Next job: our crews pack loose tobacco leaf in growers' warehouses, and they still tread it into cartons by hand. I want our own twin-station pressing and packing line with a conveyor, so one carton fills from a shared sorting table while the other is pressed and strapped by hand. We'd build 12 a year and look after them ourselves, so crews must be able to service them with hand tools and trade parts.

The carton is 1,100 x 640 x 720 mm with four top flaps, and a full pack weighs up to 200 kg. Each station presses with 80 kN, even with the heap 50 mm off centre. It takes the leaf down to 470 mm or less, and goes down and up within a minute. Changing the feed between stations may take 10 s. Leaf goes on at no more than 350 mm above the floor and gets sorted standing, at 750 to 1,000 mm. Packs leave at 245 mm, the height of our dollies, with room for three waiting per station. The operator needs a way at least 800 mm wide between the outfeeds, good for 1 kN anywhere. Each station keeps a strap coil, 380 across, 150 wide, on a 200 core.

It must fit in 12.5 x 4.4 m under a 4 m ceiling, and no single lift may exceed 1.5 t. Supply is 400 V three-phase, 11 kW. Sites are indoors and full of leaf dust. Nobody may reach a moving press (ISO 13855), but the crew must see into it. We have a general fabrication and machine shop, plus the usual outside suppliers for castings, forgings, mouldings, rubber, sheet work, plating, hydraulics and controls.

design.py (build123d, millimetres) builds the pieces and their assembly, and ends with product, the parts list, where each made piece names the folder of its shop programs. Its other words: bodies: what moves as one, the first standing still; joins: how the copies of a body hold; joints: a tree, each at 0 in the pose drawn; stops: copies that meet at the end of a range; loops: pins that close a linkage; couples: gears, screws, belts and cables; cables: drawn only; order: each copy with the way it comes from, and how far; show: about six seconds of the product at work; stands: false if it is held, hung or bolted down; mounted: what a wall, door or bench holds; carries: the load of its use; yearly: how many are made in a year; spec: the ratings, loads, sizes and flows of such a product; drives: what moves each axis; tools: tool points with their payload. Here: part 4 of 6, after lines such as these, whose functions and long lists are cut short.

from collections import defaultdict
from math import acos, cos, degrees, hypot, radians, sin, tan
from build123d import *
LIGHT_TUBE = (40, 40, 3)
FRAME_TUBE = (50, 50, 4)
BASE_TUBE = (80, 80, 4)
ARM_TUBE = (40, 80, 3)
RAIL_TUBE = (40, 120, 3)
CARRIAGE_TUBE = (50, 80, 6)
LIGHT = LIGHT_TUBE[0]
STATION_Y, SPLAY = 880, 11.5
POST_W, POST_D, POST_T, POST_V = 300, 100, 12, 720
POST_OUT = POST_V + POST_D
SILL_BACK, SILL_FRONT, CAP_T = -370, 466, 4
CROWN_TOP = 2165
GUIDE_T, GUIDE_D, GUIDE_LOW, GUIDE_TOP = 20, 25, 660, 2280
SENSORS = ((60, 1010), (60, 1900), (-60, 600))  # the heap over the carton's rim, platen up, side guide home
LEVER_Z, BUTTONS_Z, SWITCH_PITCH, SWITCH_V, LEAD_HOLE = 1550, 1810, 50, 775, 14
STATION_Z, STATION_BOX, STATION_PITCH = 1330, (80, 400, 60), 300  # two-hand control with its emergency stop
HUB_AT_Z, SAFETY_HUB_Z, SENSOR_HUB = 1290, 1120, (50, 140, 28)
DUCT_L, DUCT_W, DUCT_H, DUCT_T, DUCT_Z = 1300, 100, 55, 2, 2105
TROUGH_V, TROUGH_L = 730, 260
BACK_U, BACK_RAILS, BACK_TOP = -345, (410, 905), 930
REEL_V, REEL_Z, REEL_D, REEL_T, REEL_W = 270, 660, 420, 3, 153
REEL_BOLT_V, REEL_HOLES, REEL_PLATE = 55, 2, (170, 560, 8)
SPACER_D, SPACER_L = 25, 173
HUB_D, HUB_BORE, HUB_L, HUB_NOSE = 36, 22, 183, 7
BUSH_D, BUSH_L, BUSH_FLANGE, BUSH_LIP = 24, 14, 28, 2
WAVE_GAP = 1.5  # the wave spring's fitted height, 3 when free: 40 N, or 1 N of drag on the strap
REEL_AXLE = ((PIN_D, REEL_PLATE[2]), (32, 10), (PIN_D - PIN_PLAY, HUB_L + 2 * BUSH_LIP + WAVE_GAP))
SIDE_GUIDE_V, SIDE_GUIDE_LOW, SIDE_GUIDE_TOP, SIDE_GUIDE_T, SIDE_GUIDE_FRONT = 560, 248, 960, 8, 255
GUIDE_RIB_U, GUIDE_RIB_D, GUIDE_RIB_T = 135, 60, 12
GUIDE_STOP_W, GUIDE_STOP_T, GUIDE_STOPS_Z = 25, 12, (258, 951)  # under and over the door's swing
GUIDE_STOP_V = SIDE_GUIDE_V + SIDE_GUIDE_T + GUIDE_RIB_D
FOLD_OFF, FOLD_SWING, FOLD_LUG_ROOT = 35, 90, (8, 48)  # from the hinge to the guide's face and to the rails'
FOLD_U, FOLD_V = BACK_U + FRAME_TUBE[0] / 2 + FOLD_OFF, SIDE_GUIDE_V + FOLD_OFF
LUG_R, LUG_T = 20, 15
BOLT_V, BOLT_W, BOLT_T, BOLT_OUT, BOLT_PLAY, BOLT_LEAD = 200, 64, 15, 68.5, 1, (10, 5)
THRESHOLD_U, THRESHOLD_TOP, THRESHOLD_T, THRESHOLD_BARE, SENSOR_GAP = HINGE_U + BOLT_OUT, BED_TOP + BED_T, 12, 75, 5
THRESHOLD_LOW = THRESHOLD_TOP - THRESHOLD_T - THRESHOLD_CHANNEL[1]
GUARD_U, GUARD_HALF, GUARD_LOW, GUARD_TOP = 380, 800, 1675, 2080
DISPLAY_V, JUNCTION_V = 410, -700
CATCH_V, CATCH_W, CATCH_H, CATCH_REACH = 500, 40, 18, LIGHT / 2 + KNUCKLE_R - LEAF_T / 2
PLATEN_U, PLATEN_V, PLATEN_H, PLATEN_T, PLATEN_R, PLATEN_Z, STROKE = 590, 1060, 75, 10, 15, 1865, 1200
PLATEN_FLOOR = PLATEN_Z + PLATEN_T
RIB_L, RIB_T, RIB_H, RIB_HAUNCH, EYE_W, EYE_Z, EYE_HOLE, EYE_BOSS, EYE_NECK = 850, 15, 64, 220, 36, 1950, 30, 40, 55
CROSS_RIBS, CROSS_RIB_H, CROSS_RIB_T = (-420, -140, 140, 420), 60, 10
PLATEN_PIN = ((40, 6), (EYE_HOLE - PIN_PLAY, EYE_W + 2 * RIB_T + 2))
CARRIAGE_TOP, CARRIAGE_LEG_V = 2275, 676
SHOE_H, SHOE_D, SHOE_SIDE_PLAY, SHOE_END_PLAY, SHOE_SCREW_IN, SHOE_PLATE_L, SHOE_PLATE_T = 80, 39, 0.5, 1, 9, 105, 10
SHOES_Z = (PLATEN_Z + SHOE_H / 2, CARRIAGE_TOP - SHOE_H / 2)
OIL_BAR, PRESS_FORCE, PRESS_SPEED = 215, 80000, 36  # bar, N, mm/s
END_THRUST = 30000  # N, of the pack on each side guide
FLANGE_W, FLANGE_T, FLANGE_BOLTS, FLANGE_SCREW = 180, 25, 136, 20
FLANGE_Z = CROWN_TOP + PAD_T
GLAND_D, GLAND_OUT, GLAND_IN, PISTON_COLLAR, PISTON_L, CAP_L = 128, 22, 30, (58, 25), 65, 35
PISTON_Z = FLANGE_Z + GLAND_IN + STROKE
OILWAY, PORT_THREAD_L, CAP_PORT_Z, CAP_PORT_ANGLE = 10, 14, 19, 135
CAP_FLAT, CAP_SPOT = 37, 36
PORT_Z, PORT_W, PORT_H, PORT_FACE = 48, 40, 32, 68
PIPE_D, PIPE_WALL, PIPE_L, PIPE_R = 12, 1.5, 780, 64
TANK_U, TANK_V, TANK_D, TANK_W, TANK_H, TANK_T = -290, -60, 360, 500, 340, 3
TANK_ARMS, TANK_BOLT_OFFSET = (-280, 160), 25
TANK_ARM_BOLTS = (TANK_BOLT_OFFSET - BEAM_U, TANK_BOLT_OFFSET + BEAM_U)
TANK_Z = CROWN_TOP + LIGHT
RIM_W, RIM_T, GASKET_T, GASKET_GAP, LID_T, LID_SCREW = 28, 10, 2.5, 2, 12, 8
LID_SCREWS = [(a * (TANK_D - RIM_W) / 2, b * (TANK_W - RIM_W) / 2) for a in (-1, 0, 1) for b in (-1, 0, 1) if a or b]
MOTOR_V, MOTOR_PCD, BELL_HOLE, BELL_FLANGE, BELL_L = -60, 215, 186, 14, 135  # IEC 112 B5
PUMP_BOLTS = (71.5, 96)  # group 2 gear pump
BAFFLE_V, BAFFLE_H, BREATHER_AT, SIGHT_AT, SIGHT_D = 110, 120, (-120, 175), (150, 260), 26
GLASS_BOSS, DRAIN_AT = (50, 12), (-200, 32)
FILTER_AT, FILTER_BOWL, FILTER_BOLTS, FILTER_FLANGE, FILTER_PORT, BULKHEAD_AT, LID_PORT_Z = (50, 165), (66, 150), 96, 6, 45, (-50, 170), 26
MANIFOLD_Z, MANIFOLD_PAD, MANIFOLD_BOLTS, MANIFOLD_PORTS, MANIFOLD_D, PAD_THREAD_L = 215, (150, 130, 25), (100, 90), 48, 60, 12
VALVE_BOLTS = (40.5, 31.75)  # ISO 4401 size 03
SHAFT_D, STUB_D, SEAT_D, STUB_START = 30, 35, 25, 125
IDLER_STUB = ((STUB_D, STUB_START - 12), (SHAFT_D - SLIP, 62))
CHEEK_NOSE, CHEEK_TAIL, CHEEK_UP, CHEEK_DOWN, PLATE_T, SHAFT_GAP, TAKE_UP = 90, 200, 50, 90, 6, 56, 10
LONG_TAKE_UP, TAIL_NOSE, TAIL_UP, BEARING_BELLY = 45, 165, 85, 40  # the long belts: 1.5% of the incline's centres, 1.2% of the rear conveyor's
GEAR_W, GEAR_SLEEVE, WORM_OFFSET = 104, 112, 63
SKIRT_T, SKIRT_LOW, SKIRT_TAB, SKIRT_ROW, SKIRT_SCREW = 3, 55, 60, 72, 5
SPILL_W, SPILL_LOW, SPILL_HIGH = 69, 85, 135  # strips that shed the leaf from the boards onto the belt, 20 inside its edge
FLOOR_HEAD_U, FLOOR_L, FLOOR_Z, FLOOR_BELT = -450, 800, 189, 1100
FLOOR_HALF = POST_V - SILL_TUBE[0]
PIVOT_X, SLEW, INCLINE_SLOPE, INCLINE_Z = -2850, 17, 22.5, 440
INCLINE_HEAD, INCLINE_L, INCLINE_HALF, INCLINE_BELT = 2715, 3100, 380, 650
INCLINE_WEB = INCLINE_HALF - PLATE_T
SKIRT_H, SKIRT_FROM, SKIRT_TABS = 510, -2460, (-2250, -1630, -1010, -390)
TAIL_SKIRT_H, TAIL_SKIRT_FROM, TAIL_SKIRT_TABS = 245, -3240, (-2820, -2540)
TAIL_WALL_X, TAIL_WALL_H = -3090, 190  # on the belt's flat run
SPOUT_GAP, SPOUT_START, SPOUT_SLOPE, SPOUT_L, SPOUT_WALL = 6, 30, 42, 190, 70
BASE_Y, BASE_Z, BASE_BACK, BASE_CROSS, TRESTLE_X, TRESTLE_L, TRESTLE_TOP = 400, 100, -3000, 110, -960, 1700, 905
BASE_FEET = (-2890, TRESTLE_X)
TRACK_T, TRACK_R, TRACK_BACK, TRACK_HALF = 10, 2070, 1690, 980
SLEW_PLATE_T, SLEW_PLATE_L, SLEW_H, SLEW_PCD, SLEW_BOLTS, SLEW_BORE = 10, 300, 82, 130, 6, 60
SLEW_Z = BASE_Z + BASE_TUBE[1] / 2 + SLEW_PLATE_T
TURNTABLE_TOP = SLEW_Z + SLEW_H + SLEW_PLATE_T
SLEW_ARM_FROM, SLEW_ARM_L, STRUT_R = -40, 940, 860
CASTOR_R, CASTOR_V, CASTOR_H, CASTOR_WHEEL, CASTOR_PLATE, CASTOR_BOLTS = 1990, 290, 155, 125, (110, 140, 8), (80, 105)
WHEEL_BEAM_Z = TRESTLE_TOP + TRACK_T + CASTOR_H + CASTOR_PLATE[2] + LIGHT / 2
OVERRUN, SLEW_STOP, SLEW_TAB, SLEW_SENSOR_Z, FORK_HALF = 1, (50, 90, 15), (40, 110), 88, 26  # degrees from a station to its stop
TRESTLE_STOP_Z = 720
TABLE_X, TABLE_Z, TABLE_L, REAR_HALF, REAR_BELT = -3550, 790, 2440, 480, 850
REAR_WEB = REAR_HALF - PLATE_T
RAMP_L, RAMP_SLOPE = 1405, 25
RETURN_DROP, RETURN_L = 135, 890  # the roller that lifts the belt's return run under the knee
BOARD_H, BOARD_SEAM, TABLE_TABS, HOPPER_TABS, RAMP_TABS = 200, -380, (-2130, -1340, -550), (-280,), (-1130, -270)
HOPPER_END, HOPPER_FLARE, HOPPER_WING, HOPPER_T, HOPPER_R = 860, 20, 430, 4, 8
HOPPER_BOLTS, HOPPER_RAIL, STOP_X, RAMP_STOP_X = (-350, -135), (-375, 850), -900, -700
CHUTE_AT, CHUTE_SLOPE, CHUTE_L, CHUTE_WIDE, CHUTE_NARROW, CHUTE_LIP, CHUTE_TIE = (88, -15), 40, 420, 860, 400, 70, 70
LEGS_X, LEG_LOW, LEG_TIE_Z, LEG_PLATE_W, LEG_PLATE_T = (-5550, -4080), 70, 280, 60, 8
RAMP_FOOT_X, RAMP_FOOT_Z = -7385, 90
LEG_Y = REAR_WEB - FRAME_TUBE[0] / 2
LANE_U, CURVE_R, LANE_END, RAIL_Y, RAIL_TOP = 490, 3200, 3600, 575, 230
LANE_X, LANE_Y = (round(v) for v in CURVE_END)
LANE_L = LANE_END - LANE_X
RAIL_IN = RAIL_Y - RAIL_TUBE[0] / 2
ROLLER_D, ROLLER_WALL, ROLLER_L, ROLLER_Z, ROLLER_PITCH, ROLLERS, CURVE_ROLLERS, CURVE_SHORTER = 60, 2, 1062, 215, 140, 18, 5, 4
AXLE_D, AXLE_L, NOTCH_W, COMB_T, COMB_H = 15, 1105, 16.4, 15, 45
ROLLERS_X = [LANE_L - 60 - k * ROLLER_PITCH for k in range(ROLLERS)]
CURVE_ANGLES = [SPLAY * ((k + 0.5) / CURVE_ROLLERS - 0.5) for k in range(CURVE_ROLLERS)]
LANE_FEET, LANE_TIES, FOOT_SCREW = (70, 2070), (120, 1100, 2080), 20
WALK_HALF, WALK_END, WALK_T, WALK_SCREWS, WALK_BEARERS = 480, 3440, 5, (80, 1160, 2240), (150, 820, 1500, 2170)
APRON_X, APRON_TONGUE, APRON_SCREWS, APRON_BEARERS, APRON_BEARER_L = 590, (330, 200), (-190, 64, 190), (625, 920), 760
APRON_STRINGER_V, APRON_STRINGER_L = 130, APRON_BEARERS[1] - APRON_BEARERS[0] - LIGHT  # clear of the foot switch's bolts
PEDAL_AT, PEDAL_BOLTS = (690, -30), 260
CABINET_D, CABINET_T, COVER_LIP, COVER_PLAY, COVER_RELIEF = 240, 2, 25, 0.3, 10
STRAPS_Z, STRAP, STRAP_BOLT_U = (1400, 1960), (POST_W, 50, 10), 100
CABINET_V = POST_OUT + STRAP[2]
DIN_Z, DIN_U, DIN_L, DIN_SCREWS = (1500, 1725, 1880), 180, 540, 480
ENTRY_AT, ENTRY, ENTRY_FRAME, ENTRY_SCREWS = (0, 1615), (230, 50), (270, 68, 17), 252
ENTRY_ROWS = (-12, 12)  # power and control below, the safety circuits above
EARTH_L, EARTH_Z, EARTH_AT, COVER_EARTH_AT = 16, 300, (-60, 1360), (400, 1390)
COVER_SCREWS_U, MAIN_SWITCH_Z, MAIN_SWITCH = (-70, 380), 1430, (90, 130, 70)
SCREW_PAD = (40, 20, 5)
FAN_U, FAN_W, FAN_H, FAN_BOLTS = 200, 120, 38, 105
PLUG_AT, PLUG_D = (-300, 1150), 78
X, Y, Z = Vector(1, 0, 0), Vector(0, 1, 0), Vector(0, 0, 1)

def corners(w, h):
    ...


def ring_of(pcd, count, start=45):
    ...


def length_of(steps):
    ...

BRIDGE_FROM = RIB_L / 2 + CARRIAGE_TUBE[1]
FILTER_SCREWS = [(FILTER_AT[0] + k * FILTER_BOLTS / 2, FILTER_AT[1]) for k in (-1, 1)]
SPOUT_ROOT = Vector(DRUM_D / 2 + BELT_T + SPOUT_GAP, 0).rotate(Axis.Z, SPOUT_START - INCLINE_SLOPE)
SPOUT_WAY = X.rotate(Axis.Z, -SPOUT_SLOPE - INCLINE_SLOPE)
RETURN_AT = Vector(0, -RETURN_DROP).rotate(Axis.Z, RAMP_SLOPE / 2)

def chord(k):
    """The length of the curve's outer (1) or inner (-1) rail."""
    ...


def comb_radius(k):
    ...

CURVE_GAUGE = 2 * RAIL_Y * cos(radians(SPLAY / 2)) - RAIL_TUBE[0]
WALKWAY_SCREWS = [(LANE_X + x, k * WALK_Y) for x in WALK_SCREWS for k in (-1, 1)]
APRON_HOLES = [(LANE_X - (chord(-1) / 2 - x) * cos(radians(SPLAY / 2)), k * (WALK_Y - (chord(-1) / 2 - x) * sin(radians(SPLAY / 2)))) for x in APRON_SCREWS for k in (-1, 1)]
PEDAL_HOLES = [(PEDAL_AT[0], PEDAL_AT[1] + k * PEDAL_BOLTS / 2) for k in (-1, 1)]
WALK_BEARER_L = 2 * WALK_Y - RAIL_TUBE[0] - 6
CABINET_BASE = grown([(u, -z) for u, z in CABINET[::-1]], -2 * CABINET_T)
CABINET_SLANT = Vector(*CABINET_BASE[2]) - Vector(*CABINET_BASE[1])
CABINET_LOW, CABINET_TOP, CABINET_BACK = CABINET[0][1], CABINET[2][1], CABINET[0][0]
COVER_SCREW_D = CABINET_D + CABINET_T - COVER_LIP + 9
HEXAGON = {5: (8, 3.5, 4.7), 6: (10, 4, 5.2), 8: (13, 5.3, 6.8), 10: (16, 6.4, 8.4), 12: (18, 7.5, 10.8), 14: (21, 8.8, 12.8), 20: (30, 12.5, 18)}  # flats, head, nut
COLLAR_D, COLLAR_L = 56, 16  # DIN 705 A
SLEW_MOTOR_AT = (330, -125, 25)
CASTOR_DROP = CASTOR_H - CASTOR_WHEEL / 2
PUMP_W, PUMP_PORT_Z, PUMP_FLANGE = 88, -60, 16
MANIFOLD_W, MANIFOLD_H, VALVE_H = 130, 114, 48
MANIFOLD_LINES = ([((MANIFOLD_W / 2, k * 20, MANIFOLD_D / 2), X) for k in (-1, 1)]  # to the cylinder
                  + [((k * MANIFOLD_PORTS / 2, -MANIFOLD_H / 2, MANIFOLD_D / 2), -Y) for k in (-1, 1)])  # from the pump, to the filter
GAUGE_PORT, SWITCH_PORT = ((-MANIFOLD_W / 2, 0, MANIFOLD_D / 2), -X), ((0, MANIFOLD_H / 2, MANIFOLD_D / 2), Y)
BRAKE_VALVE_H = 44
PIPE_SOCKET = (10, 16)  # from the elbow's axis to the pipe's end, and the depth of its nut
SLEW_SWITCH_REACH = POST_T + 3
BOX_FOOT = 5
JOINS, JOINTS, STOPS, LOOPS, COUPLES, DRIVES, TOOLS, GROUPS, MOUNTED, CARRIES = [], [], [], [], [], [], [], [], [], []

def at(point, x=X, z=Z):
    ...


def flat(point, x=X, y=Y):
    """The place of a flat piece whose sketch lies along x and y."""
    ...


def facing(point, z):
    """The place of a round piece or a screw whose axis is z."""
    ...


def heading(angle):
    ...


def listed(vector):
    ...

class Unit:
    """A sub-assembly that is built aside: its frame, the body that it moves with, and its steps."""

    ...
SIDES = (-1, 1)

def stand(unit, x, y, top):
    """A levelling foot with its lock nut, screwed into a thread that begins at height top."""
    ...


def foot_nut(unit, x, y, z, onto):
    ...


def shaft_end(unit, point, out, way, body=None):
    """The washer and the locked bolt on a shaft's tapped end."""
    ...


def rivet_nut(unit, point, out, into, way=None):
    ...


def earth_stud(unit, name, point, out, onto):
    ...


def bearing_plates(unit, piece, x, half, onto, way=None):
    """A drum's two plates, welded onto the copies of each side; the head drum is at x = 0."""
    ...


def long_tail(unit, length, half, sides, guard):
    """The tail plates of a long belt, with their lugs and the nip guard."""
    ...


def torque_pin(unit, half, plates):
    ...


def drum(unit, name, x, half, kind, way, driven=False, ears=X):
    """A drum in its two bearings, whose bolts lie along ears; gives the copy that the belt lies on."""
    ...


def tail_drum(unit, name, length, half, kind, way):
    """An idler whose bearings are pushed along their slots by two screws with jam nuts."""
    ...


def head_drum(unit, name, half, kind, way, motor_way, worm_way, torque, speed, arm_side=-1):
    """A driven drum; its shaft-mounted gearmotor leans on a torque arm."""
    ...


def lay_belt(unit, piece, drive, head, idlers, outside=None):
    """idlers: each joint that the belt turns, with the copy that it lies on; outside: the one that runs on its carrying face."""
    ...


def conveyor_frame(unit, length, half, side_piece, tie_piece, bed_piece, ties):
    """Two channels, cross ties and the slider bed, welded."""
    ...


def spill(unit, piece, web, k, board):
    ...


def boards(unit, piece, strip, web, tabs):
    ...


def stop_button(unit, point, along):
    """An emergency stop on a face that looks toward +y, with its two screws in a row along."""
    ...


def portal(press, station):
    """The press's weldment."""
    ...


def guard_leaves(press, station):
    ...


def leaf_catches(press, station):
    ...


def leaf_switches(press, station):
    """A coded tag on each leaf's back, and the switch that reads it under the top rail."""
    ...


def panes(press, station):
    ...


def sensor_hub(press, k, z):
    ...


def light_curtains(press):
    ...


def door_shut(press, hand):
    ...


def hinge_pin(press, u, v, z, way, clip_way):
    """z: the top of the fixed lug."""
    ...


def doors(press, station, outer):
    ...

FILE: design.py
def side_guides(press, station):
    for k, hand, piece in ((-1, "left", "Side guide"), (1, "right", "Right side guide")):
        seats = [z + LUG_T / 2 for z in BACK_RAILS]
        name = press.joint(f"{press.name} {hand} guide", "hinge", (FOLD_U, k * FOLD_V, seats[0]), -k * Z, range=[0, FOLD_SWING])
        guide = Unit(name, press.frame, name)
        wall = guide.put(piece, at((0, k * SIDE_GUIDE_V, 0), -k * X, k * Y))
        for j in SIDES:
            rib = guide.put("Side guide rib", flat((j * GUIDE_RIB_U, k * (SIDE_GUIDE_V + SIDE_GUIDE_T), 0), k * Y, Z), k * Y * 100, weld=wall)
            STOPS.extend({"joint": name, "at": 0, "between": [rib, stop]} for stop in station["guide stops", k, j])
        CARRIES.append({"on": [wall], "newtons": END_THRUST, "way": press.way(k * Y)})
        STOPS.append({"joint": name, "at": FOLD_SWING, "between": [wall, station["back_rails"][1]]})
        lugs = [guide.put("Side guide lug", flat((FOLD_U, k * FOLD_V, z + BUSH_LIP + LUG_T / 2), X, -k * Y), k * Y * 100, weld=wall) for z in seats]
        for z, lug in zip(seats, lugs):
            guide.put("Bush", Pos(FOLD_U, k * FOLD_V, z), -Z * 60, press=lug)
        press.fit(guide, [-k * Y * 400, X * 900])
        for z in seats:
            hinge_pin(press, FOLD_U, k * FOLD_V, z, [Z * 60, X * 85, Z * 700, -X * 600], X)
        spot = Vector(-GUIDE_RIB_U, k * (GUIDE_STOP_V + CATCH_REACH), GUIDE_STOPS_Z[1] + GUIDE_STOP_T / 2)
        press.put("Magnet catch", at(spot, -k * Y, -Z), Z * 60)
        press.screws("Screw M6x25", [spot + Z * CATCH_H], Z)


def strap_reel(press):
    back = BACK_U - FRAME_TUBE[0] / 2 - SPACER_L
    spots = [(REEL_V + k * REEL_BOLT_V, z) for k in SIDES for z in BACK_RAILS]
    holder = press.part("reel holder")
    base = holder.put("Reel plate", flat((back - REEL_PLATE[2] / 2, REEL_V, REEL_Z), Y, Z))
    for v, z in spots:
        holder.put("Reel spacer", facing((back, v, z), X), X * 50, weld=base)
    on_axle = lambda u, z=X: facing((u, REEL_V, REEL_Z), z)
    holder.put("Reel axle", on_axle(back - REEL_PLATE[2]), X * 50, weld=base)
    body = press.joint(f"{press.name} reel", "hinge", (back, REEL_V, REEL_Z), X)
    reel, start = Unit(body, press.frame, body), back + REEL_AXLE[1][1] + BUSH_LIP
    hub = reel.put("Reel hub", on_axle(start))
    disc = reel.put("Reel disc", on_axle(start + HUB_NOSE + REEL_T / 2), -X * 50, weld=hub)
    inside = start + HUB_NOSE + REEL_T
    core = reel.put("Reel core", on_axle(inside), X * 200, weld=disc)
    reel.put("Bush", on_axle(start - BUSH_LIP), -X * 50, press=hub)
    reel.put("Bush", on_axle(start + HUB_L + BUSH_LIP, -X), X * 50, press=hub)
    reel.put("Strap coil", on_axle(inside), X * 200)
    reel.put("Reel disc", on_axle(inside + REEL_W + REEL_T / 2), X * 50)
    reel.put("Reel collar", on_axle(inside + REEL_W + REEL_T), X * 50)
    reel.screws("Set screw M8x10", [(inside + REEL_W + REEL_T + COLLAR_L / 2, REEL_V + COLLAR_D / 2, REEL_Z)], Y, 30)
    holder.fit(reel, X * 250)
    end = start + HUB_L + BUSH_LIP
    holder.put("Wave washer", on_axle(end), X * 30)
    shaft_end(holder, (end + WAVE_GAP, REEL_V, REEL_Z), X, X * 40)
    press.fit(holder, -X * 250)
    press.screws("Screw M10x20", [(BACK_U - FRAME_TUBE[0] / 2 + FRAME_TUBE[2], v, z) for v, z in spots], X, 100)


def ram(press, fed):
    """Cylinder and platen, which comes down once the doors are shut; fed: the incline points at this press, and must swing away first."""
    ready = {**door_shut(press, "left"), **door_shut(press, "right"), **({"slew": -2 * SLEW} if fed else {})}
    body = press.joint(f"{press.name} platen", "slide", (0, 0, EYE_Z), -Z, range=[0, STROKE], after=ready)
    cylinder, aside = press.part("cylinder"), heading(CAP_PORT_ANGLE)
    barrel, bar = cylinder.copy("Barrel", Pos(0, 0, FLANGE_Z)), cylinder.copy("Piston rod", Pos(0, 0, EYE_Z + EYE_NECK), body)
    cylinder.step([barrel, bar])
    cylinder.put("Rod eye", Pos(0, 0, EYE_Z), -Z * 80, body)
    port = PISTON_Z + PISTON_L + CAP_PORT_Z
    foot = port - PIPE_SOCKET[0] - PIPE_L
    cylinder.put("Pipe clip", at((0, 0, foot + 60), aside), Z * 850, clamp=barrel)
    elbow = cylinder.put("Pipe elbow", at(aside * CAP_FLAT + Z * port, -Z, aside), aside * 60)
    pipe = cylinder.put("Oil pipe", Pos(aside * PIPE_R + Z * foot), [-Z * 20, aside * 60], crimp=elbow)
    cylinder.put("Pipe union", Pos(aside * PIPE_R + Z * foot), -Z * 60, crimp=pipe)
    cylinder.put("Counterbalance valve", at((0, PORT_FACE, FLANGE_Z + PORT_Z), Z, Y), Y * 80)
    cylinder.put("Banjo bolt", at((0, PORT_FACE + BRAKE_VALVE_H, FLANGE_Z + PORT_Z), Z, Y), Y * 80)
    cylinder.screws("Hose nipple", [(0, PORT_FACE + BRAKE_VALVE_H / 2, FLANGE_Z + PORT_Z + 40)], Z)
    press.fit(cylinder, Z * 400)
    press.screws("Bolt M20x45", [(x, y, FLANGE_Z + FLANGE_T) for x, y in corners(FLANGE_BOLTS, FLANGE_BOLTS)], Z)

    platen = press.part("platen", body=body)
    tray = platen.put("Platen", Pos(0, 0, PLATEN_Z))
    spacers = [platen.put("Rib spacer", flat((0, v, PLATEN_FLOOR + CROSS_RIB_H / 2), X, Z), Z * 100, weld=tray) for v in CROSS_RIBS]
    for k in SIDES:
        rib = platen.put("Platen rib", flat((k * (EYE_W + RIB_T) / 2, 0, PLATEN_FLOOR), Y, Z), Z * 400, weld=[tray, *spacers])
        for v in CROSS_RIBS:
            platen.put("Cross rib", flat((k * (EYE_W / 2 + RIB_T), v, PLATEN_FLOOR), k * X, Z), Z * 100, weld=[tray, rib])
    w, h, _ = CARRIAGE_TUBE
    for k, spacer in zip(SIDES, (spacers[0], spacers[-1])):
        arm_v, leg_v, shoe_v = k * (BRIDGE_FROM - h / 2), k * (CARRIAGE_LEG_V - h / 2), CARRIAGE_LEG_V + SHOE_D
        arm = platen.put("Guide arm", at((0, arm_v, PLATEN_FLOOR), Z, Y), Z * 100, weld=[tray, spacer])
        bridge = platen.put("Guide bridge", at((0, k * BRIDGE_FROM, CARRIAGE_TOP - h / 2), k * Y), k * Y * 100, weld=arm)
        leg = platen.put("Guide leg", at((0, leg_v, PLATEN_Z), Z, Y), k * Y * 100, weld=bridge)
        for v, onto in ((arm_v, arm), (leg_v, leg)):
            platen.put("Guide cap", Pos(0, v, CARRIAGE_TOP + CAP_T / 2), Z * 50, weld=onto)
        for z in SHOES_Z:
            for j in SIDES:
                platen.put("Shoe plate", flat((j * (w + SHOE_PLATE_T) / 2, k * (shoe_v - SHOE_PLATE_L / 2), z), k * Y, Z), j * X * 60, weld=leg)
    for k in SIDES:
        platen.put_all("Guide shoe", [at((0, k * shoe_v, z), X, k * Y) for z in SHOES_Z], k * Y * 60)
        for j in SIDES:
            platen.screws("Bolt M8x20", [(j * (w / 2 + SHOE_PLATE_T), k * (CARRIAGE_LEG_V + SHOE_SCREW_IN), z) for z in SHOES_Z], j * X, 40)
    drop = CARRIAGE_TOP + CAP_T + 1 - GUIDE_LOW
    press.fit(platen, [-Z * drop, X * 70, Z * (drop - 850), X * 800])
    head_u, behind = EYE_W / 2 + RIB_T + PLATEN_PIN[0][1], [-X * 60, Z * 25, -X * 600]
    press.put("Platen pin", facing((head_u, 0, EYE_Z), -X), [X * 90, Z * 25, X * 600], body)
    shaft_end(press, (head_u - length_of(PLATEN_PIN), 0, EYE_Z), -X, behind, body)
    DRIVES.append({"joint": body, "by": [barrel, bar], "rated": PRESS_FORCE, "peak": PRESS_FORCE, "speed": PRESS_SPEED, "brake": True})
    STOPS.extend({"joint": body, "at": end, "between": [bar, barrel]} for end in (0, STROKE))
    TOOLS.append({"on": tray, "at": press.point((0, 0, PLATEN_Z)), "payload_kg": 0})  # it presses, and lifts nothing


LID_TOP = TANK_H + RIM_T + GASKET_GAP + LID_T
TANK_FACE = TANK_W / 2
MANIFOLD_V = TANK_FACE + MANIFOLD_PAD[2]

def power_unit(press, terminals):
    """terminals: the way that the motor's terminal box looks."""
    tank = press.part("tank", Pos(TANK_U, TANK_V, TANK_Z))
    shell = tank.put("Tank body", Pos())
    tank.put("Tank baffle", flat((0, BAFFLE_V, TANK_T), X, Z), Z * 400, weld=shell)
    sides = [tank.put(piece, flat((k * (TANK_D / 2 - 1.5 * TANK_T), 0, TANK_T), Y, Z), k * X * 50, weld=shell) for k, piece in zip(SIDES, ("Tank glass side", "Tank side"))]
    tank.put("Tank rim", Pos(0, 0, TANK_H + RIM_T / 2), Z * 50, weld=[shell, *sides])
    tank.put("Manifold pad", flat((0, TANK_FACE, MANIFOLD_Z), X, -Z), Y * 50, weld=shell)
    for v in TANK_ARMS:
        tank.put("Tank arm", Pos(-TANK_D / 2, v - TANK_V, -LIGHT / 2), -Z * 50, weld=shell)
    for spot in (SIGHT_AT, DRAIN_AT):
        tank.put("Glass boss", facing((TANK_T - (TANK_D + GLASS_BOSS[1]) / 2, *spot), -X), -X * 50, weld=sides[0])
    for piece, spot in (("Sight glass", SIGHT_AT), ("Drain plug", DRAIN_AT)):
        tank.screws(piece, [(TANK_T - TANK_D / 2 - GLASS_BOSS[1], *spot)], -X)
    valves = tank.seen_from(flat((0, MANIFOLD_V, MANIFOLD_Z), X, -Z))
    valves.put("Manifold", Pos(), Z * 60)
    valves.screws("Screw M8x70", [(x, y, MANIFOLD_D) for x, y in corners(*MANIFOLD_BOLTS)], Z, 100)
    valves.put("Solenoid valve", Pos(0, 0, MANIFOLD_D), Z * 60)
    valves.screws("Screw M5x60", [(x, y, MANIFOLD_D + VALVE_H) for x, y in corners(*VALVE_BOLTS)], Z)
    for mouth, out in MANIFOLD_LINES:
        valves.screws("Hose nipple", [mouth], out)
    valves.put("Gauge", at(GAUGE_PORT[0], Z, GAUGE_PORT[1]), GAUGE_PORT[1] * 60)
    valves.screws("Pressure switch", [SWITCH_PORT[0]], SWITCH_PORT[1])
    tank.put("Tank gasket", Pos(0, 0, TANK_H + RIM_T + GASKET_GAP / 2), Z * 50)

    lid = tank.part("lid")
    lid.put("Tank lid", Pos(0, 0, LID_TOP - LID_T / 2))
    lid.put("Bulkhead", Pos(*BULKHEAD_AT, LID_TOP), Z * 80)
    lid.screws("Breather", [(*BREATHER_AT, LID_TOP)], Z)
    lid.put("Return filter", Pos(*FILTER_AT, LID_TOP), Z * 200)
    lid.screws("Screw M6x16", [(x, y, LID_TOP + FILTER_FLANGE) for x, y in FILTER_SCREWS], Z)
    lid.screws("Hose nipple", [(FILTER_AT[0], FILTER_AT[1] + FILTER_PORT, LID_TOP + LID_PORT_Z)], Y)
    set_ = lid.seen_from(Pos(0, MOTOR_V, LID_TOP + BELL_FLANGE))
    body = set_.joint(f"{press.name} pump", "hinge", (0, 0, 0), Z)
    set_.put("Bell housing", Pos(), Z * 200)
    _, shaft = set_.pair("Gear pump", "Pump shaft", Pos(0, 0, -BELL_L), -Z * 100, body)
    set_.screws("Screw M8x30", [(x, y, -BELL_L - PUMP_FLANGE) for x, y in corners(*PUMP_BOLTS)], -Z, 120)
    set_.put("Strainer", at((PUMP_W / 2, 0, PUMP_PORT_Z - BELL_L), -Z, X), X * 60)
    set_.screws("Hose nipple", [(-PUMP_W / 2, 0, PUMP_PORT_Z - BELL_L)], -X)
    hubs = [set_.copy(piece, Pos(), body) for piece in ("Pump hub", "Spider", "Motor hub")]
    set_.step(hubs, Z * 150)
    case, rotor = set_.copy("Pump motor", at((0, 0, 0), terminals)), set_.copy("Pump motor rotor", Pos(), body)
    set_.step([case, rotor], Z * 100)
    JOINS.extend([[hubs[0], shaft, "press"], [hubs[2], rotor, "press"]])
    for x, y in ring_of(MOTOR_PCD, 4):
        set_.put("Bolt M12x40", Pos(x, y, BELL_FLANGE), [Z * 41, Vector(x, y, 0)])
    DRIVES.append({"joint": body, "by": [case, rotor], "rated": 26, "peak": 60, "speed": 8700})
    tank.fit(lid, Z * 400)
    tank.screws("Bolt M8x25", [(x, y, LID_TOP) for x, y in LID_SCREWS], Z)
    press.fit(tank, -X * 700)
    press.screws("Screw M8x12", [(u, v, CROWN_TOP + LIGHT_TUBE[2]) for u in TANK_ARM_BOLTS for v in TANK_ARMS], Z)


def controls(press, outer):
    for k in SIDES:
        press.screws("Sensor", [(k * u, k * (POST_V + POST_T), z) for u, z in SENSORS], k * Y)
        sensor_hub(press, k, HUB_AT_Z)
        piece, z = ("Jog lever", LEVER_Z) if k == outer else ("Button box", BUTTONS_Z)
        press.put(piece, at((POST_W / 2, k * SWITCH_V, z), Y, X), X * 100)
        screw, u, way = ("Screw M5x12", POST_W / 2 + BOX_FOOT, X) if k == outer else ("Screw M6x25", POST_W / 2 - POST_T, -X)
        press.screws(screw, [(u, k * SWITCH_V, z + j * SWITCH_PITCH / 2) for j in SIDES], way, 60)
    press.put("Two-hand station", at((POST_W / 2, -outer * SWITCH_V, STATION_Z), Y, X), X * 100)
    press.screws("Screw M6x25", [(POST_W / 2 - POST_T, -outer * SWITCH_V, STATION_Z + j * STATION_PITCH / 2) for j in SIDES], -X, 60)
    press.screws("Bolt switch", [(THRESHOLD_U, k * BOLT_V, THRESHOLD_LOW) for k in SIDES], -Z)
    for piece, v in [("Junction box", JUNCTION_V)] + [("Display", DISPLAY_V)] * (outer < 0):
        press.put(piece, Pos(GUARD_U, v, GUARD_TOP), Z * 60)
        press.put_all("Screw M6x12", [facing((GUARD_U, v + j * SWITCH_PITCH / 2, GUARD_TOP - LIGHT_TUBE[2]), -Z) for j in SIDES], [-Z * 90, -X * 80 - Y * 10, -Z * 450, X * 300])


CABINET_FRAME = flat((0, CABINET_V, 0), X, -Z)
CONTROL_UNITS = {"Power supply": (55, 125, 115), "Logic relay": (125, 90, 65), "Safety relay": (90, 100, 115), "Contactor": (45, 85, 107), "Inverter": (105, 142, 158), "Motor starter": (55, 128, 105), "Floor starter": (90, 128, 105), "Terminals": (170, 60, 55)}
RAIL_ROWS = (["Inverter"] * 3 + ["Contactor"] * 2, ["Motor starter"] * 2 + ["Floor starter"] * 2 + ["Power supply"], ["Terminals", "Logic relay", "Safety relay"])
CONTROL_AT = defaultdict(list)


def cabinet(press):
    box = press.seen_from(CABINET_FRAME)
    case, slant = box.part("cabinet"), CABINET_SLANT.normalized()
    shell = case.put("Cabinet", Pos())
    middle = Vector(*CABINET_BASE[1]) + CABINET_SLANT / 2 + slant.cross(Z) * CABINET_T / 2 + Z * (CABINET_D - CABINET_T) / 2
    case.put("Cabinet front", flat(middle, slant, Z), slant.cross(Z) * 50, weld=shell)
    cover_screws = [(Vector(u, -z, COVER_SCREW_D), way) for z, way in ((CABINET_LOW, Y), (CABINET_TOP, -Y)) for u in COVER_SCREWS_U]
    for spot, way in cover_screws:
        case.put("Screw pad", facing(spot - way * (CABINET_T + SCREW_PAD[2] / 2), -way), -way * 20, weld=shell)
    for z in DIN_Z:
        for k in SIDES:
            case.put("Screw pad", facing((DIN_U + k * DIN_SCREWS / 2, -z, -SCREW_PAD[2] / 2), -Z), -Z * 20, weld=shell)
    earth_stud(case, "cabinet", (EARTH_AT[0], -EARTH_AT[1], CABINET_T), Z, shell)
    case.put("Cable entry", Pos(ENTRY_AT[0], -ENTRY_AT[1], CABINET_T), Z * 300)
    case.screws("Screw M5x10", [(ENTRY_AT[0] + k * ENTRY_SCREWS / 2, -ENTRY_AT[1], 0) for k in SIDES], -Z, 30)
    case.put("Fan", at((FAN_U, -CABINET_LOW - CABINET_T, CABINET_D / 2), X, -Y), Z * 250)
    case.screws("Screw M5x10", [(FAN_U + x, -CABINET_LOW, CABINET_D / 2 + y) for x, y in corners(FAN_BOLTS, FAN_BOLTS)], Y, 30)
    spot = Vector(CABINET_BACK, -MAIN_SWITCH_Z, CABINET_D / 2)
    case.put("Main switch", at(spot, Z, -X), -X * 60)
    case.screws("Screw M6x12", [spot + X * CABINET_T + k * Y * SWITCH_PITCH / 2 for k in SIDES], X, 40)
    box.fit(case, Z * 100)
    press.put("Mains plug", facing((*PLUG_AT, PLUG_D / 2), Y), Y * 200)
    box.screws("Bolt M8x12", [(k * STRAP_BOLT_U, -z, CABINET_T) for z in STRAPS_Z for k in SIDES], Z, 300)
    for z, row in zip(DIN_Z, RAIL_ROWS):
        bank = box.part(f"rail at {z}", Pos(DIN_U, -z, CABINET_T))
        rail, x = bank.put("DIN rail", Pos()), 20 - DIN_SCREWS / 2
        for piece in row:
            w = CONTROL_UNITS[piece][0]
            bank.put(piece, Pos(x + w / 2, 0, 0), X * DIN_L, clamp=rail)
            CONTROL_AT[piece].append((DIN_U + x + w / 2, z))
            x += w + 10
        box.fit(bank, Z * 300)
        box.screws("Screw M5x8", [(DIN_U + k * DIN_SCREWS / 2, -z, CABINET_T + 1) for k in SIDES], Z, 300)
    lid = box.part("cover", at((0, 0, CABINET_D + CABINET_T), X, -Z))
    earth_stud(lid, "cover", (*COVER_EARTH_AT, CABINET_T), Z, lid.put("Cabinet cover", Pos()))
    box.fit(lid, Z * 100)
    for spot, way in cover_screws:
        box.screws("Screw M5x10", [spot + way * (COVER_PLAY + CABINET_T)], way, 40)


FLOOR_FRAME = at((FLOOR_HEAD_U, 0, FLOOR_Z), -X)
DUCT_U = -(POST_W + DUCT_W) / 2


def build_press(name, s):
    press, station = Unit(name, Pos(0, s * STATION_Y, 0) * Rot(0, 0, s * SPLAY)), {}
    portal(press, station)
    if s > 0:
        for z in STRAPS_Z:
            press.put("Cabinet strap", flat((0, POST_OUT + STRAP[2] / 2, z), X, Z), Y * 50, weld=station["posts"][1])
    else:
        press.put("Cable trough", at((DUCT_U, TROUGH_V, DUCT_Z), Y), -X * 50, weld=station["posts"][1])
    press.put("Cable duct", at((DUCT_U, -60, DUCT_Z), Y), -X * 50, weld=station["crowns"][0])
    for k in SIDES if s > 0 else (1,):
        earth_stud(press, (name, k), (0, k * (POST_V + POST_T), EARTH_Z), k * Y, station["posts"][k])
    leaf_catches(press, station)
    guard_leaves(press, station)
    leaf_switches(press, station)
    ram(press, s > 0)
    floor, drive = press.seen_from(FLOOR_FRAME), f"{name} floor"
    head = head_drum(floor, drive, FLOOR_HALF, "Floor", [Z * 80, X * 300], Z, X, 85, 168, 1)
    lay_belt(floor, "Floor belt", drive, head, {f"{drive} tail": tail_drum(floor, f"{drive} tail", FLOOR_L, FLOOR_HALF, "Floor", [Z * 110, -X * 300])})
    power_unit(press, -s * X)
    strap_reel(press)
    panes(press, station)
    doors(press, station, s)
    side_guides(press, station)
    controls(press, s)
    light_curtains(press)
    if s > 0:
        cabinet(press)
    return press


SLEW_SWITCH_X = FORK_HALF + SENSOR_GAP + SLEW_SWITCH_REACH


def outer_castor(k, angle):
    """Where the castor on side k touches the track, with the incline slewed so far to that side; x points away from the pivot."""
    return Pos(PIVOT_X, 0, TRESTLE_TOP + TRACK_T) * Rot(0, 0, k * angle) * at((CASTOR_R, k * CASTOR_V, 0), Vector(CASTOR_R, k * CASTOR_V, 0))


def build_turntable():
    base, half = Unit("turntable base"), BASE_TUBE[0] / 2
    cross = base.put_all("Base cross beam", [at((PIVOT_X + j * BASE_CROSS, half - BASE_Y, BASE_Z), Y) for j in SIDES])
    legs = []
    for k in SIDES:
        beam = base.put("Base beam", Pos(BASE_BACK, k * BASE_Y, BASE_Z), k * Y * 100, weld=cross)
        legs.append(base.put("Trestle leg", at((TRESTLE_X, k * BASE_Y, BASE_Z + half), Z, X), Z * 100, weld=beam))
        for x in BASE_FEET:
            foot_nut(base, x, k * BASE_Y, BASE_Z - half, beam)
    earth_stud(base, "base", (TRESTLE_X - 200, BASE_Y + half, BASE_Z), Y, beam)
    top = base.put("Trestle beam", at((TRESTLE_X, -TRESTLE_L / 2, TRESTLE_TOP - half), Y), Z * 100, weld=legs)
    track = base.put("Track", Pos(PIVOT_X, 0, TRESTLE_TOP + TRACK_T / 2), Z * 100, weld=top)
    for k in SIDES:
        parked, past = (base.seen_from(outer_castor(k, angle)) for angle in (SLEW, SLEW + OVERRUN))
        past.put("Slew stop", flat((0, k * (CASTOR_WHEEL + SLEW_STOP[2]) / 2, SLEW_STOP[1] / 2), X, Z), Z * 100, weld=track)
        parked.put("Sensor tab", flat((SLEW_SWITCH_X - POST_T / 2, 0, SLEW_TAB[1] / 2), Y, Z), Z * 100, weld=track)
    base.put("Slew base plate", Pos(PIVOT_X, 0, SLEW_Z - SLEW_PLATE_T / 2), Z * 100, weld=cross)
    for x in BASE_FEET:
        for k in SIDES:
            stand(base, x, k * BASE_Y, BASE_Z - half - HEXAGON[FOOT_SCREW][2])
    for k in SIDES:
        base.seen_from(outer_castor(k, SLEW)).screws("Slew switch", [(SLEW_SWITCH_X, 0, SLEW_SENSOR_Z)], X)
    stop_button(base, (TRESTLE_X, BASE_Y + half, TRESTLE_STOP_Z), Z)
    base.joint("slew", "hinge", (PIVOT_X, 0, SLEW_Z), Z, range=[-2 * SLEW, 0])
    case, ring = base.copy("Slew drive", Pos(PIVOT_X, 0, SLEW_Z)), base.copy("Slew ring", Pos(PIVOT_X, 0, SLEW_Z) * Rot(0, 0, SLEW), "slew")
    base.step([case, ring], Z * 100)
    base.screws("Bolt M12x25", [(PIVOT_X + x, y, SLEW_Z - SLEW_PLATE_T) for x, y in ring_of(SLEW_PCD, SLEW_BOLTS, 90)], -Z)
    DRIVES.append({"joint": "slew", "by": [case, ring], "rated": 600, "peak": 900, "speed": 6, "brake": True})
    return base


INCLINE_FRAME = Pos(0, 0, INCLINE_Z) * Rot(0, -INCLINE_SLOPE, 0) * Pos(INCLINE_HEAD, 0, 0)
TAIL_WAY = [-X * (TAIL_NOSE + 25), Z * 300]


def build_incline():
    car = Unit("incline", Pos(PIVOT_X, 0, 0) * Rot(0, 0, SLEW), "slew")
    run, arm_v = car.seen_from(INCLINE_FRAME), INCLINE_WEB - LIGHT / 2
    sides = conveyor_frame(run, INCLINE_L, INCLINE_HALF, "Incline side", "Incline tie", "Incline bed", 5)
    long_tail(run, INCLINE_L, INCLINE_HALF, sides, "Incline nip guard")
    plates = {k: run.put("Head plate", flat((0, k * (INCLINE_HALF - PLATE_T / 2), 0), X, Z), k * Y * 100, weld=sides[k]) for k in SIDES}
    middle, down = SPOUT_ROOT + SPOUT_WAY * SPOUT_L / 2 + SPOUT_WAY.cross(Z) * SKIRT_T / 2, Vector(SPOUT_WAY.X, 0, SPOUT_WAY.Y)
    run.put("Spout", flat((middle.X, 0, middle.Y), down, Y), down * 300, weld=list(plates.values()))
    torque_pin(run, INCLINE_HALF, plates)
    arms, hangers = [], []
    for k in SIDES:
        outside = flat((0, k * (INCLINE_WEB + PLATE_T / 2), 0), X, Z)
        gusset = car.put("Pivot gusset", outside, k * Y * 100, weld=sides[k])
        strut = car.put("Slew strut", flat((STRUT_R, k * arm_v, TURNTABLE_TOP + ARM_TUBE[1]), Z, X), -Z * 100, weld=sides[k])
        arms.append(car.put("Slew arm", Pos(SLEW_ARM_FROM, k * arm_v, TURNTABLE_TOP + ARM_TUBE[1] / 2), -Z * 100, weld=[gusset, strut]))
        hangers.append(car.put("Wheel hanger", outside, k * Y * 100, weld=sides[k]))
    deck = car.put("Turntable", Pos(0, 0, TURNTABLE_TOP - SLEW_PLATE_T / 2), -Z * 100, weld=arms)
    earth_stud(car, "incline", (SLEW_PLATE_L / 2 - 30, SLEW_PLATE_L / 2, TURNTABLE_TOP), Z, deck)
    beam = car.put("Wheel beam", at((CASTOR_R, -INCLINE_WEB, WHEEL_BEAM_Z), Y), -Z * 100, weld=hangers)
    castors = [car.seen_from(at((CASTOR_R, k * CASTOR_V, TRESTLE_TOP + TRACK_T + CASTOR_H), Vector(CASTOR_R, k * CASTOR_V, 0))) for k in SIDES]
    for castor in castors:
        castor.put("Castor plate", Pos(0, 0, CASTOR_PLATE[2] / 2), -Z * 100, weld=beam)
    for castor, hand in zip(castors, ("left", "right")):
        body = castor.joint(f"{hand} castor", "hinge", (0, 0, -CASTOR_DROP), X)
        castor.step([castor.copy("Castor fork", Pos()), castor.copy("Castor wheel", facing((0, 0, -CASTOR_DROP), X), body)], -Z * 100)
        castor.screws("Bolt M8x12", [(x, y, -4) for x, y in corners(*CASTOR_BOLTS)], -Z, 160)
    head = head_drum(run, "incline belt", INCLINE_HALF, "Incline", Z * 250, -X, -Z, 145, 210)
    lay_belt(run, "Incline belt", "incline belt", head, {"incline belt tail": tail_drum(run, "incline belt tail", INCLINE_L, INCLINE_HALF, "Incline", TAIL_WAY)})
    boards(run, "Skirt", "Incline spill strip", INCLINE_WEB, SKIRT_TABS)
    hopper = run.part("hopper")
    wall = hopper.put("Tail wall", flat((TAIL_WALL_X, 0, (TAIL_WALL_H + SPILL_LOW) / 2), Y, Z))
    for k in SIDES:
        spill(hopper, "Tail spill strip", INCLINE_WEB, k, hopper.put("Tail skirt", flat((0, k * (INCLINE_WEB + SKIRT_T / 2), 0), X, Z), k * Y * 50, weld=wall))
    run.fit(hopper, Z * 350)
    for k in SIDES:
        run.screws("Bolt M5x8", [(x, k * (INCLINE_WEB + SKIRT_T), z) for x in TAIL_SKIRT_TABS for z in (0, SKIRT_ROW)], k * Y, 30)
    return car


TABLE_FRAME = Pos(TABLE_X, 0, TABLE_Z)
RAMP_FRAME = TABLE_FRAME * Pos(-TABLE_L, 0, 0) * Rot(0, -RAMP_SLOPE, 0)


def build_rear():
    rear = Unit("rear conveyor")
    table, ramp = rear.seen_from(TABLE_FRAME), rear.seen_from(RAMP_FRAME)
    sides = conveyor_frame(table, TABLE_L, REAR_HALF, "Table side", "Rear tie", "Table bed", 4)
    slope = ramp.part("ramp")
    ramp_sides = conveyor_frame(slope, RAMP_L, REAR_HALF, "Ramp side", "Rear tie", "Ramp bed", 3)
    knees = {k: table.put("Knee plate", flat((-TABLE_L, k * (REAR_HALF - PLATE_T / 2), 0), X, Z), k * Y * 100, weld=sides[k]) for k in SIDES}
    ramp.fit(slope, -X * 200)
    JOINS.extend([ramp_sides[k], knees[k], "weld"] for k in SIDES)
    torque_pin(table, REAR_HALF, bearing_plates(table, "Bearing plate", 0, REAR_HALF, sides))
    tails = long_tail(ramp, RAMP_L, REAR_HALF, ramp_sides, "Rear nip guard")
    feet = [(RAMP_FOOT_X, k * (REAR_HALF + LEG_PLATE_W / 2), RAMP_FOOT_Z, tails[k]) for k in SIDES]
    for x in LEGS_X:
        legs = [rear.put("Table leg", at((x, k * LEG_Y, LEG_LOW), Z, X), -Z * 100, weld=sides[k]) for k in SIDES]
        rear.put("Leg tie", at((x, FRAME_TUBE[0] / 2 - LEG_Y, LEG_TIE_Z), Y), X * 100, weld=legs)
        feet += [(x, k * LEG_Y, LEG_LOW - LEG_PLATE_T, leg) for k, leg in zip(SIDES, legs)]
    earth_stud(rear, "table", (LEGS_X[1], REAR_WEB, LEG_TIE_Z - 100), Y, legs[1])
    for x, y, z, onto in feet:
        foot_nut(rear, x, y, z, rear.put("Leg plate", Pos(x, y, z + LEG_PLATE_T / 2), -Z * 50, weld=onto))
    head = head_drum(table, "table belt", REAR_HALF, "Rear", Z * 250, -X, -Z, 135, 140)
    idlers = {"knee drum": drum(table, "knee drum", -TABLE_L, REAR_HALF, "Rear", Z * 250), "ramp belt tail": tail_drum(ramp, "ramp belt tail", RAMP_L, REAR_HALF, "Rear", TAIL_WAY)}
    under = Pos(RETURN_AT.X - TABLE_L, 0, RETURN_AT.Y)
    idlers["return roller"] = roller(table, "return roller", under, "Return roller", RETURN_L, 2 * REAR_WEB, -Z * 100)
    for k in SIDES:
        table.seen_from(under).screws("Bolt M8x20", [(0, k * REAR_HALF, 0)], k * Y)
    lay_belt(table, "Table belt", "table belt", head, idlers, "return roller")
    for x, y, z, _ in feet:
        stand(rear, x, y, z - HEXAGON[FOOT_SCREW][2])
    boards(ramp, "Ramp board", "Ramp spill strip", REAR_WEB, RAMP_TABS)
    boards(table, "Table board", "Table spill strip", REAR_WEB, TABLE_TABS)
    hopper = table.part("hopper")
    slide = hopper.seen_from(Pos(CHUTE_AT[0], 0, CHUTE_AT[1]) * Rot(0, CHUTE_SLOPE, 0))
    tie = slide.put("Chute tie", at((CHUTE_TIE, -REAR_WEB, -LIGHT / 2), Y))
    slide.put("Chute", Pos(), Z * 100, weld=tie)
    for k, piece in zip(SIDES, ("Hopper board", "Far hopper board")):
        board = hopper.put(piece, flat((0, k * REAR_WEB, 0), X, Z), k * Y * 50, weld=tie)
        hopper.put("Hopper rail", flat((HOPPER_RAIL[0], k * (REAR_WEB + HOPPER_T + LIGHT / 2), SKIRT_ROW), X, k * Y), Z * 200, weld=board)
    table.fit(hopper, Z * 500)
    for k in SIDES:
        table.screws("Screw M5x10", [(x, k * (REAR_WEB + HOPPER_T), 0) for x in HOPPER_TABS], k * Y, 20)
        table.screws("Screw M5x12", [(x, k * (REAR_WEB + HOPPER_T + LIGHT_TUBE[2]), SKIRT_ROW) for x in HOPPER_BOLTS], k * Y, 52)
    stop_button(table, (STOP_X, REAR_WEB, 0), X)
    stop_button(ramp, (RAMP_STOP_X, REAR_WEB, 0), X)
    return rear


def roller(lane, name, place, kind, length, axle, way=Z * 100, **joins):
    """A roller along the y of place."""
    spot = lane.seen_from(place)
    body = spot.joint(name, "hinge", (0, 0, 0), Y)
    unit, half = Unit(name, spot.frame, body), length / 2
    mantle = unit.put(f"{kind} tube", facing((0, -half, 0), Y))
    for k in SIDES:
        shell, ring = unit.copy("Roller bearing", facing((0, k * half, 0), k * Y)), unit.copy("Roller bearing ring", facing((0, k * half, 0), k * Y), "frame")
        unit.step([shell, ring], k * Y * 40)
        JOINS.append([shell, mantle, "press"])
    unit.put(f"{kind} axle", facing((0, -axle / 2, 0), Y), Y * 1150, "frame", **joins)
    lane.fit(unit, way)
    return mantle


def build_lane(name, s):
    """Straight rails from the curve's end; the curve's centre lies toward the walkway."""
    lane, mid = Unit(name, Pos(LANE_X, s * LANE_Y, 0)), RAIL_TOP - RAIL_TUBE[1] / 2
    tie_z = RAIL_TOP - RAIL_TUBE[1] + 5 + LIGHT / 2
    ties = lane.put_all("Lane tie", [at((x, -RAIL_IN, tie_z), Y) for x in LANE_TIES])
    centre = Vector(0, -s * CURVE_R, 0)
    radial = lambda angle: heading(s * (90 + angle))
    across, along = radial(SPLAY / 2), heading(s * SPLAY / 2)
    combs, curve_combs, bents = [], [], []
    for k, rail_piece, curve in ((1, "Lane rail", "Long curve"), (-1, "Walkway rail", "Short curve")):
        y = s * k * RAIL_Y
        rail = lane.put(rail_piece, Pos(0, y, mid), s * k * Y * 100, weld=ties)
        bent = lane.put(f"{curve} rail", flat(Vector(0, y, mid) - along * chord(k), along, across), -X * 100, weld=rail)
        bents.append(bent)
        combs.append(lane.put("Lane comb", flat((0, s * k * (RAIL_IN - COMB_T / 2), RAIL_TOP), X, Z), Z * 100, weld=rail))
        curve_combs.append(lane.put(f"{curve} comb", flat(centre + across * comb_radius(k) + Z * RAIL_TOP, along, Z), Z * 100, weld=bent))
        lane.put("Rail cap", flat((LANE_L + CAP_T / 2, y, mid), Y, Z), X * 50, weld=rail)
        for x in LANE_FEET:
            foot_nut(lane, x, y, RAIL_TOP - RAIL_TUBE[1], rail)
    start = centre + across * (CURVE_R * cos(radians(SPLAY / 2)) - CURVE_GAUGE / 2) + along * (LIGHT - chord(-1) / 2) + Z * tie_z
    lane.put("Curve tie", at(start, across), -Z * 100, weld=bents)
    for spots, into in ((WALKWAY_SCREWS, rail), (APRON_HOLES, bent)):
        for x, y in spots:
            if s * y > 0:
                rivet_nut(lane, (x - LANE_X, y - s * LANE_Y, RAIL_TOP), Z, into)
    for x in LANE_FEET:
        for k in SIDES:
            stand(lane, x, k * RAIL_Y, RAIL_TOP - RAIL_TUBE[1] - HEXAGON[FOOT_SCREW][2])
    rollers = []
    for a in CURVE_ANGLES[::-1]:
        out = radial(SPLAY / 2 + a)
        spot = centre + out * (CURVE_R * cos(radians(SPLAY / 2)) / cos(radians(a))) + Z * ROLLER_Z
        rollers.append(roller(lane, f"{name} roller {len(rollers) + 1}", at(spot, heading(s * (SPLAY / 2 + a))), "Curve roller", ROLLER_L - CURVE_SHORTER, AXLE_L - CURVE_SHORTER, rests=curve_combs))
    for x in ROLLERS_X[::-1]:
        rollers.append(roller(lane, f"{name} roller {len(rollers) + 1}", Pos(x, 0, ROLLER_Z), "Roller", ROLLER_L, AXLE_L, rests=combs))
    CARRIES.append({"on": rollers[10:15], "newtons": 2000})
    return lane


def lay_walkway(line):
    deck, under = line.part("walkway"), RAIL_TOP - LIGHT / 2
    top = deck.put("Walkway", Pos(0, 0, RAIL_TOP + WALK_T / 2))
    for x in WALK_BEARERS:
        deck.put("Walkway bearer", at((LANE_X + x, -WALK_BEARER_L / 2, under), Y), -Z * 50, weld=top)
    front = line.part("apron")
    apron = front.put("Apron", Pos(0, 0, RAIL_TOP + WALK_T / 2))
    bearers = [front.put("Apron bearer", at((x, -APRON_BEARER_L / 2, under), Y), -Z * 50, weld=apron) for x in APRON_BEARERS]
    for k in SIDES:
        for x, ends in ((APRON_BEARERS[0] - LIGHT / 2 - APRON_STRINGER_L, bearers[:1]), (APRON_BEARERS[0] + LIGHT / 2, bearers)):
            front.put("Apron stringer", Pos(x, k * APRON_STRINGER_V, under), -Z * 50, weld=[apron, *ends])
    front.put("Foot switch", Pos(*PEDAL_AT, RAIL_TOP + WALK_T), Z * 50)
    front.screws("Bolt M6x12", [(x, y, RAIL_TOP) for x, y in PEDAL_HOLES], -Z)
    line.fit(front, [Z * 60, X * 600])
    line.fit(deck, Z * 100)
    line.screws("Screw M6x16", [(x, y, RAIL_TOP + WALK_T) for x, y in WALKWAY_SCREWS + APRON_HOLES], Z)
    CARRIES.append({"on": [top], "newtons": 1000})


line = Unit("line")
near, far = build_press("near press", -1), build_press("far press", 1)
line.fit(near)
line.fit(far, Y * 500)
line.fit(build_turntable(), -X * 500)
incline = build_incline()
line.fit(incline, [Z * 30, -X * 200, Z * 500])
incline.steps = line.steps
incline.put_all("Bolt M12x25", [Pos(x, y, TURNTABLE_TOP) for x, y in ring_of(SLEW_PCD, SLEW_BOLTS, 90)], [Z * 30, X * 1100, Y * 1500])
line.fit(build_rear(), Z * 1000)
line.fit(build_lane("near lane", -1), X * 500)
line.fit(build_lane("far lane", 1), X * 500)
lay_walkway(line)

# ---------------------------------------------------------------- cables and hoses
# Rails: 400 V three-phase, 25 A, from the plug and its cable (5 x 6 mm2) through the main switch to the terminals, and from there
#        through two contactors in series to every starter and inverter;
#        24 V, 10 A, from the power supply to the logic relay, the safety relay, the fan and the terminals.
# Pump motors, 8.5 A: starters 1 and 2, 4 x 2.5 mm2, along the ducts behind the crowns.
# Floor motors, 1.1 A: two reversing starters, 4 x 1.5 mm2, along the floor behind the presses.
# Incline 1.9 A, slew 0.6 A, table 1.5 A: inverters 1 to 3, 4 x 1.5 mm2 screened, along the floor; the incline's
#        rises through the slewing drive's bore. The worms hold; there are no brakes.
# Valve solenoids, 1.3 A each: logic relay outputs; pressure switches and display: its inputs; all by the junction box of their press.
# Heap, top and side guide sensors, button boxes (fill, reset), jog levers, foot switch: logic relay inputs, by the sensor hub of their post, two signals
#        a port at most. The jog lever only raises its platen, and each pedal only runs a floor belt.
# Safety inputs, each with two channels and on its own cable straight to the safety relay: the two-hand station of each press with its
#        emergency stop (12 x 0.5 mm2); the two bolt switches of each press, in series (5 x 0.34); the two slew switches (4 x 0.34 each);
#        the trestle's stop (4 x 0.5); the table's and the ramp's stops, in series (4 x 0.75).
#        Each press's front curtain, its rear curtain and its two leaf switches, in series, give two pulse-tested channels each, by the lower hub
#        in its right post (8 x 0.25), which also feeds them 24 V, 0.8 A; the front sender takes its 24 V from the junction box.
# Safety outputs: the coils of both contactors, whose mirror contacts are read back, and the inverters' safe torque off, all dropped by any stop;
#        for each press, the 24 V of each solenoid (by the terminals) and the coil of its pump's starter. A platen goes down only while both
#        its bolts are home, the slew switch at the other press is on and both hands are on its station; the pump runs only for that or to raise it.
#        A broken beam or an open leaf takes the 24 V off both solenoids and the pump's starter of that press, until it is reset.
# The safety relay passes the slew switches on to the logic relay, which ends the slew at them and slews only with both platens up.
#        It calls for a stroke only with both side guides home.
# Earth: 6 mm2 from the terminals to a stud on the cabinet, its cover, each press, the turntable's base, the incline and the table.
CABLES = []
POWER, LIGHT_POWER, CONTROL, LEAD, HOSE = 12, 9, 9, 5, 17
slewing = Unit("slewing", incline.frame, "slew")


def via(unit, *points):
    return [(unit.body, Vector(unit.point(point))) for point in points]


def cable(d, route, finish="black rubber"):
    """A cable along a route of corners, each rounded to four diameters or to what its legs leave."""
    through = [[route[0][0], listed(route[0][1]), listed((route[1][1] - route[0][1]).normalized())]]
    for k, ((_, a), (body, b), (_, c)) in enumerate(zip(route, route[1:], route[2:])):
        come, go = (b - a).normalized(), (c - b).normalized()
        back = min(max(4 * d * tan(radians(come.get_angle(go)) / 2), d), (b - a).length * (0.45 if k else 0.9), (c - b).length * (0.45 if k < len(route) - 3 else 0.9))
        through += [[body, listed(b - come * back), listed(come)], [body, listed(b + go * back), listed(go)]]
    through.append([route[-1][0], listed(route[-1][1]), listed((route[-1][1] - route[-2][1]).normalized())])
    CABLES.append({"d": d, "finish": finish, "through": through})


def front_of(piece, k, aside=0):
    u, z = CONTROL_AT[piece][k]
    return u + aside, CABINET_V + CABINET_T + CONTROL_UNITS[piece][2], z


LOOM_V, RISER_V, OVER_Z, DUCT_RUN = CABINET_V + 200, POST_OUT - 38, CROWN_TOP + 50, DUCT_Z + 18
SAFE_V, KERB_V = RISER_V + 18, POST_OUT + 10  # the safety leads in the channel; floor cables pass outside the foot plates


def from_cabinet(piece, k, slot, aside=0):
    """From a unit's front, round through the cable entry, into the post's channel at u = slot; the safety circuits keep to a layer of their own."""
    (u, v, z), safe = front_of(piece, k, aside), piece == "Safety relay"
    row, riser = ENTRY_AT[1] + ENTRY_ROWS[safe], SAFE_V if safe else RISER_V
    return via(far, (u, v, z), (u, LOOM_V, z), (u, LOOM_V, row), (slot, CABINET_V + 75, row), (slot, riser, row))


def into_duct(slot, lane, riser=RISER_V):
    return via(far, (slot, riser, OVER_Z + lane), (DUCT_U + lane, riser, OVER_Z + lane), (DUCT_U + lane, POST_V - 60, DUCT_RUN))


def across(lane):
    return via(far, (DUCT_U + lane, -POST_V - 20, DUCT_RUN)) + via(near, (DUCT_U + lane, POST_OUT + 30, DUCT_RUN))


def to_pump(press, lane, k):
    """Out of the duct, up the tank's back and over its lid; k: the terminal box looks forward or back."""
    u, v, top, back = TANK_U + k * 136, TANK_V + MOTOR_V, TANK_Z + LID_TOP + 16, TANK_U - TANK_D / 2 - 20
    return via(press, (DUCT_U + lane, 420, DUCT_RUN), (DUCT_U + lane, 340, TANK_Z - 22), (back, 300, TANK_Z - 22), (back, 50, TANK_Z + 120), (back, 50, top + 25),
               (u, 45 if k > 0 else -20, top), (u, v, top + 10), (u, v, top + 73))


def to_junction(press, lane):
    """Over the top of the left post and along its cheek."""
    v = 60 - POST_OUT
    return via(press, (DUCT_U + lane, 130 - POST_V, DUCT_RUN), (DUCT_U + lane, v, OVER_Z), (GUARD_U - 110, v, OVER_Z), (GUARD_U - 100, JUNCTION_V - 20, GUARD_TOP + 45), (GUARD_U - 35, JUNCTION_V - 20, GUARD_TOP + 45))


def to_floor(slot, d, riser=RISER_V):
    return via(far, (slot, riser, 100), (slot, KERB_V, d / 2), (SILL_BACK - 160 + slot, KERB_V, d / 2))


def to_feed(slot, d=LIGHT_POWER, riser=RISER_V):
    return to_floor(slot, d, riser) + via(line, (TRESTLE_X, BASE_Y + 150 + slot, d / 2))


def terminal_box(unit, side):
    """Up into the terminal box of a conveyor's gear motor."""
    v = side * (INCLINE_HALF if unit.body == "slew" else REAR_HALF) + side * (length_of(IDLER_STUB) - STUB_START + GEAR_SLEEVE / 2)
    return via(unit, (-330, v, -260), (-200, v, -260), (-200, v, -177))


cable(POWER, from_cabinet("Motor starter", 0, -100) + into_duct(-100, -34) + to_pump(far, -34, -1))
cable(POWER, from_cabinet("Motor starter", 1, -82) + into_duct(-82, -18) + across(-18) + to_pump(near, -18, 1))
cable(CONTROL, from_cabinet("Terminals", 0, -64, -70) + into_duct(-64, 0) + to_junction(far, 0))
cable(CONTROL, from_cabinet("Terminals", 0, -48, -50) + into_duct(-48, 14) + across(14) + to_junction(near, 14))
FLOOR_BOX = (FLOOR_HEAD_U - 150, FLOOR_HALF + 106)
cable(LIGHT_POWER, from_cabinet("Floor starter", 0, -30) + to_floor(-30, LIGHT_POWER)[:2] + via(far, (FLOOR_BOX[0], KERB_V, 5), (*FLOOR_BOX, 110), (*FLOOR_BOX, FLOOR_Z + 155)))
cable(LIGHT_POWER, from_cabinet("Floor starter", 1, 106) + to_floor(106, LIGHT_POWER) + via(far, (-424, -600, 5)) + via(near, (*FLOOR_BOX, 5), (*FLOOR_BOX, FLOOR_Z + 155)))
on_floor, run = LIGHT_POWER / 2, slewing.seen_from(INCLINE_FRAME)
cable(LIGHT_POWER, from_cabinet("Inverter", 0, 74) + to_feed(74) + via(line, (PIVOT_X + 400, BASE_Y + 224, on_floor), (PIVOT_X, 0, on_floor), (PIVOT_X, 0, SLEW_Z))
      + via(slewing, (0, 0, TURNTABLE_TOP + 50), (300, -150, TURNTABLE_TOP + 110), (450, -INCLINE_HALF - 15, TURNTABLE_TOP + 130))
      + via(run, (-2080, -INCLINE_HALF - 10, -75), (-560, -INCLINE_HALF - 10, -75)) + terminal_box(run, -1))
slew_box = (PIVOT_X + SLEW_MOTOR_AT[0] - 50, SLEW_MOTOR_AT[1] - 90, SLEW_Z + SLEW_MOTOR_AT[2])
cable(LIGHT_POWER, from_cabinet("Inverter", 1, 58) + to_feed(58) + via(line, (PIVOT_X + 600, BASE_Y + 208, on_floor), (slew_box[0], slew_box[1] - 80, on_floor), (slew_box[0], slew_box[1] - 80, slew_box[2]), slew_box))
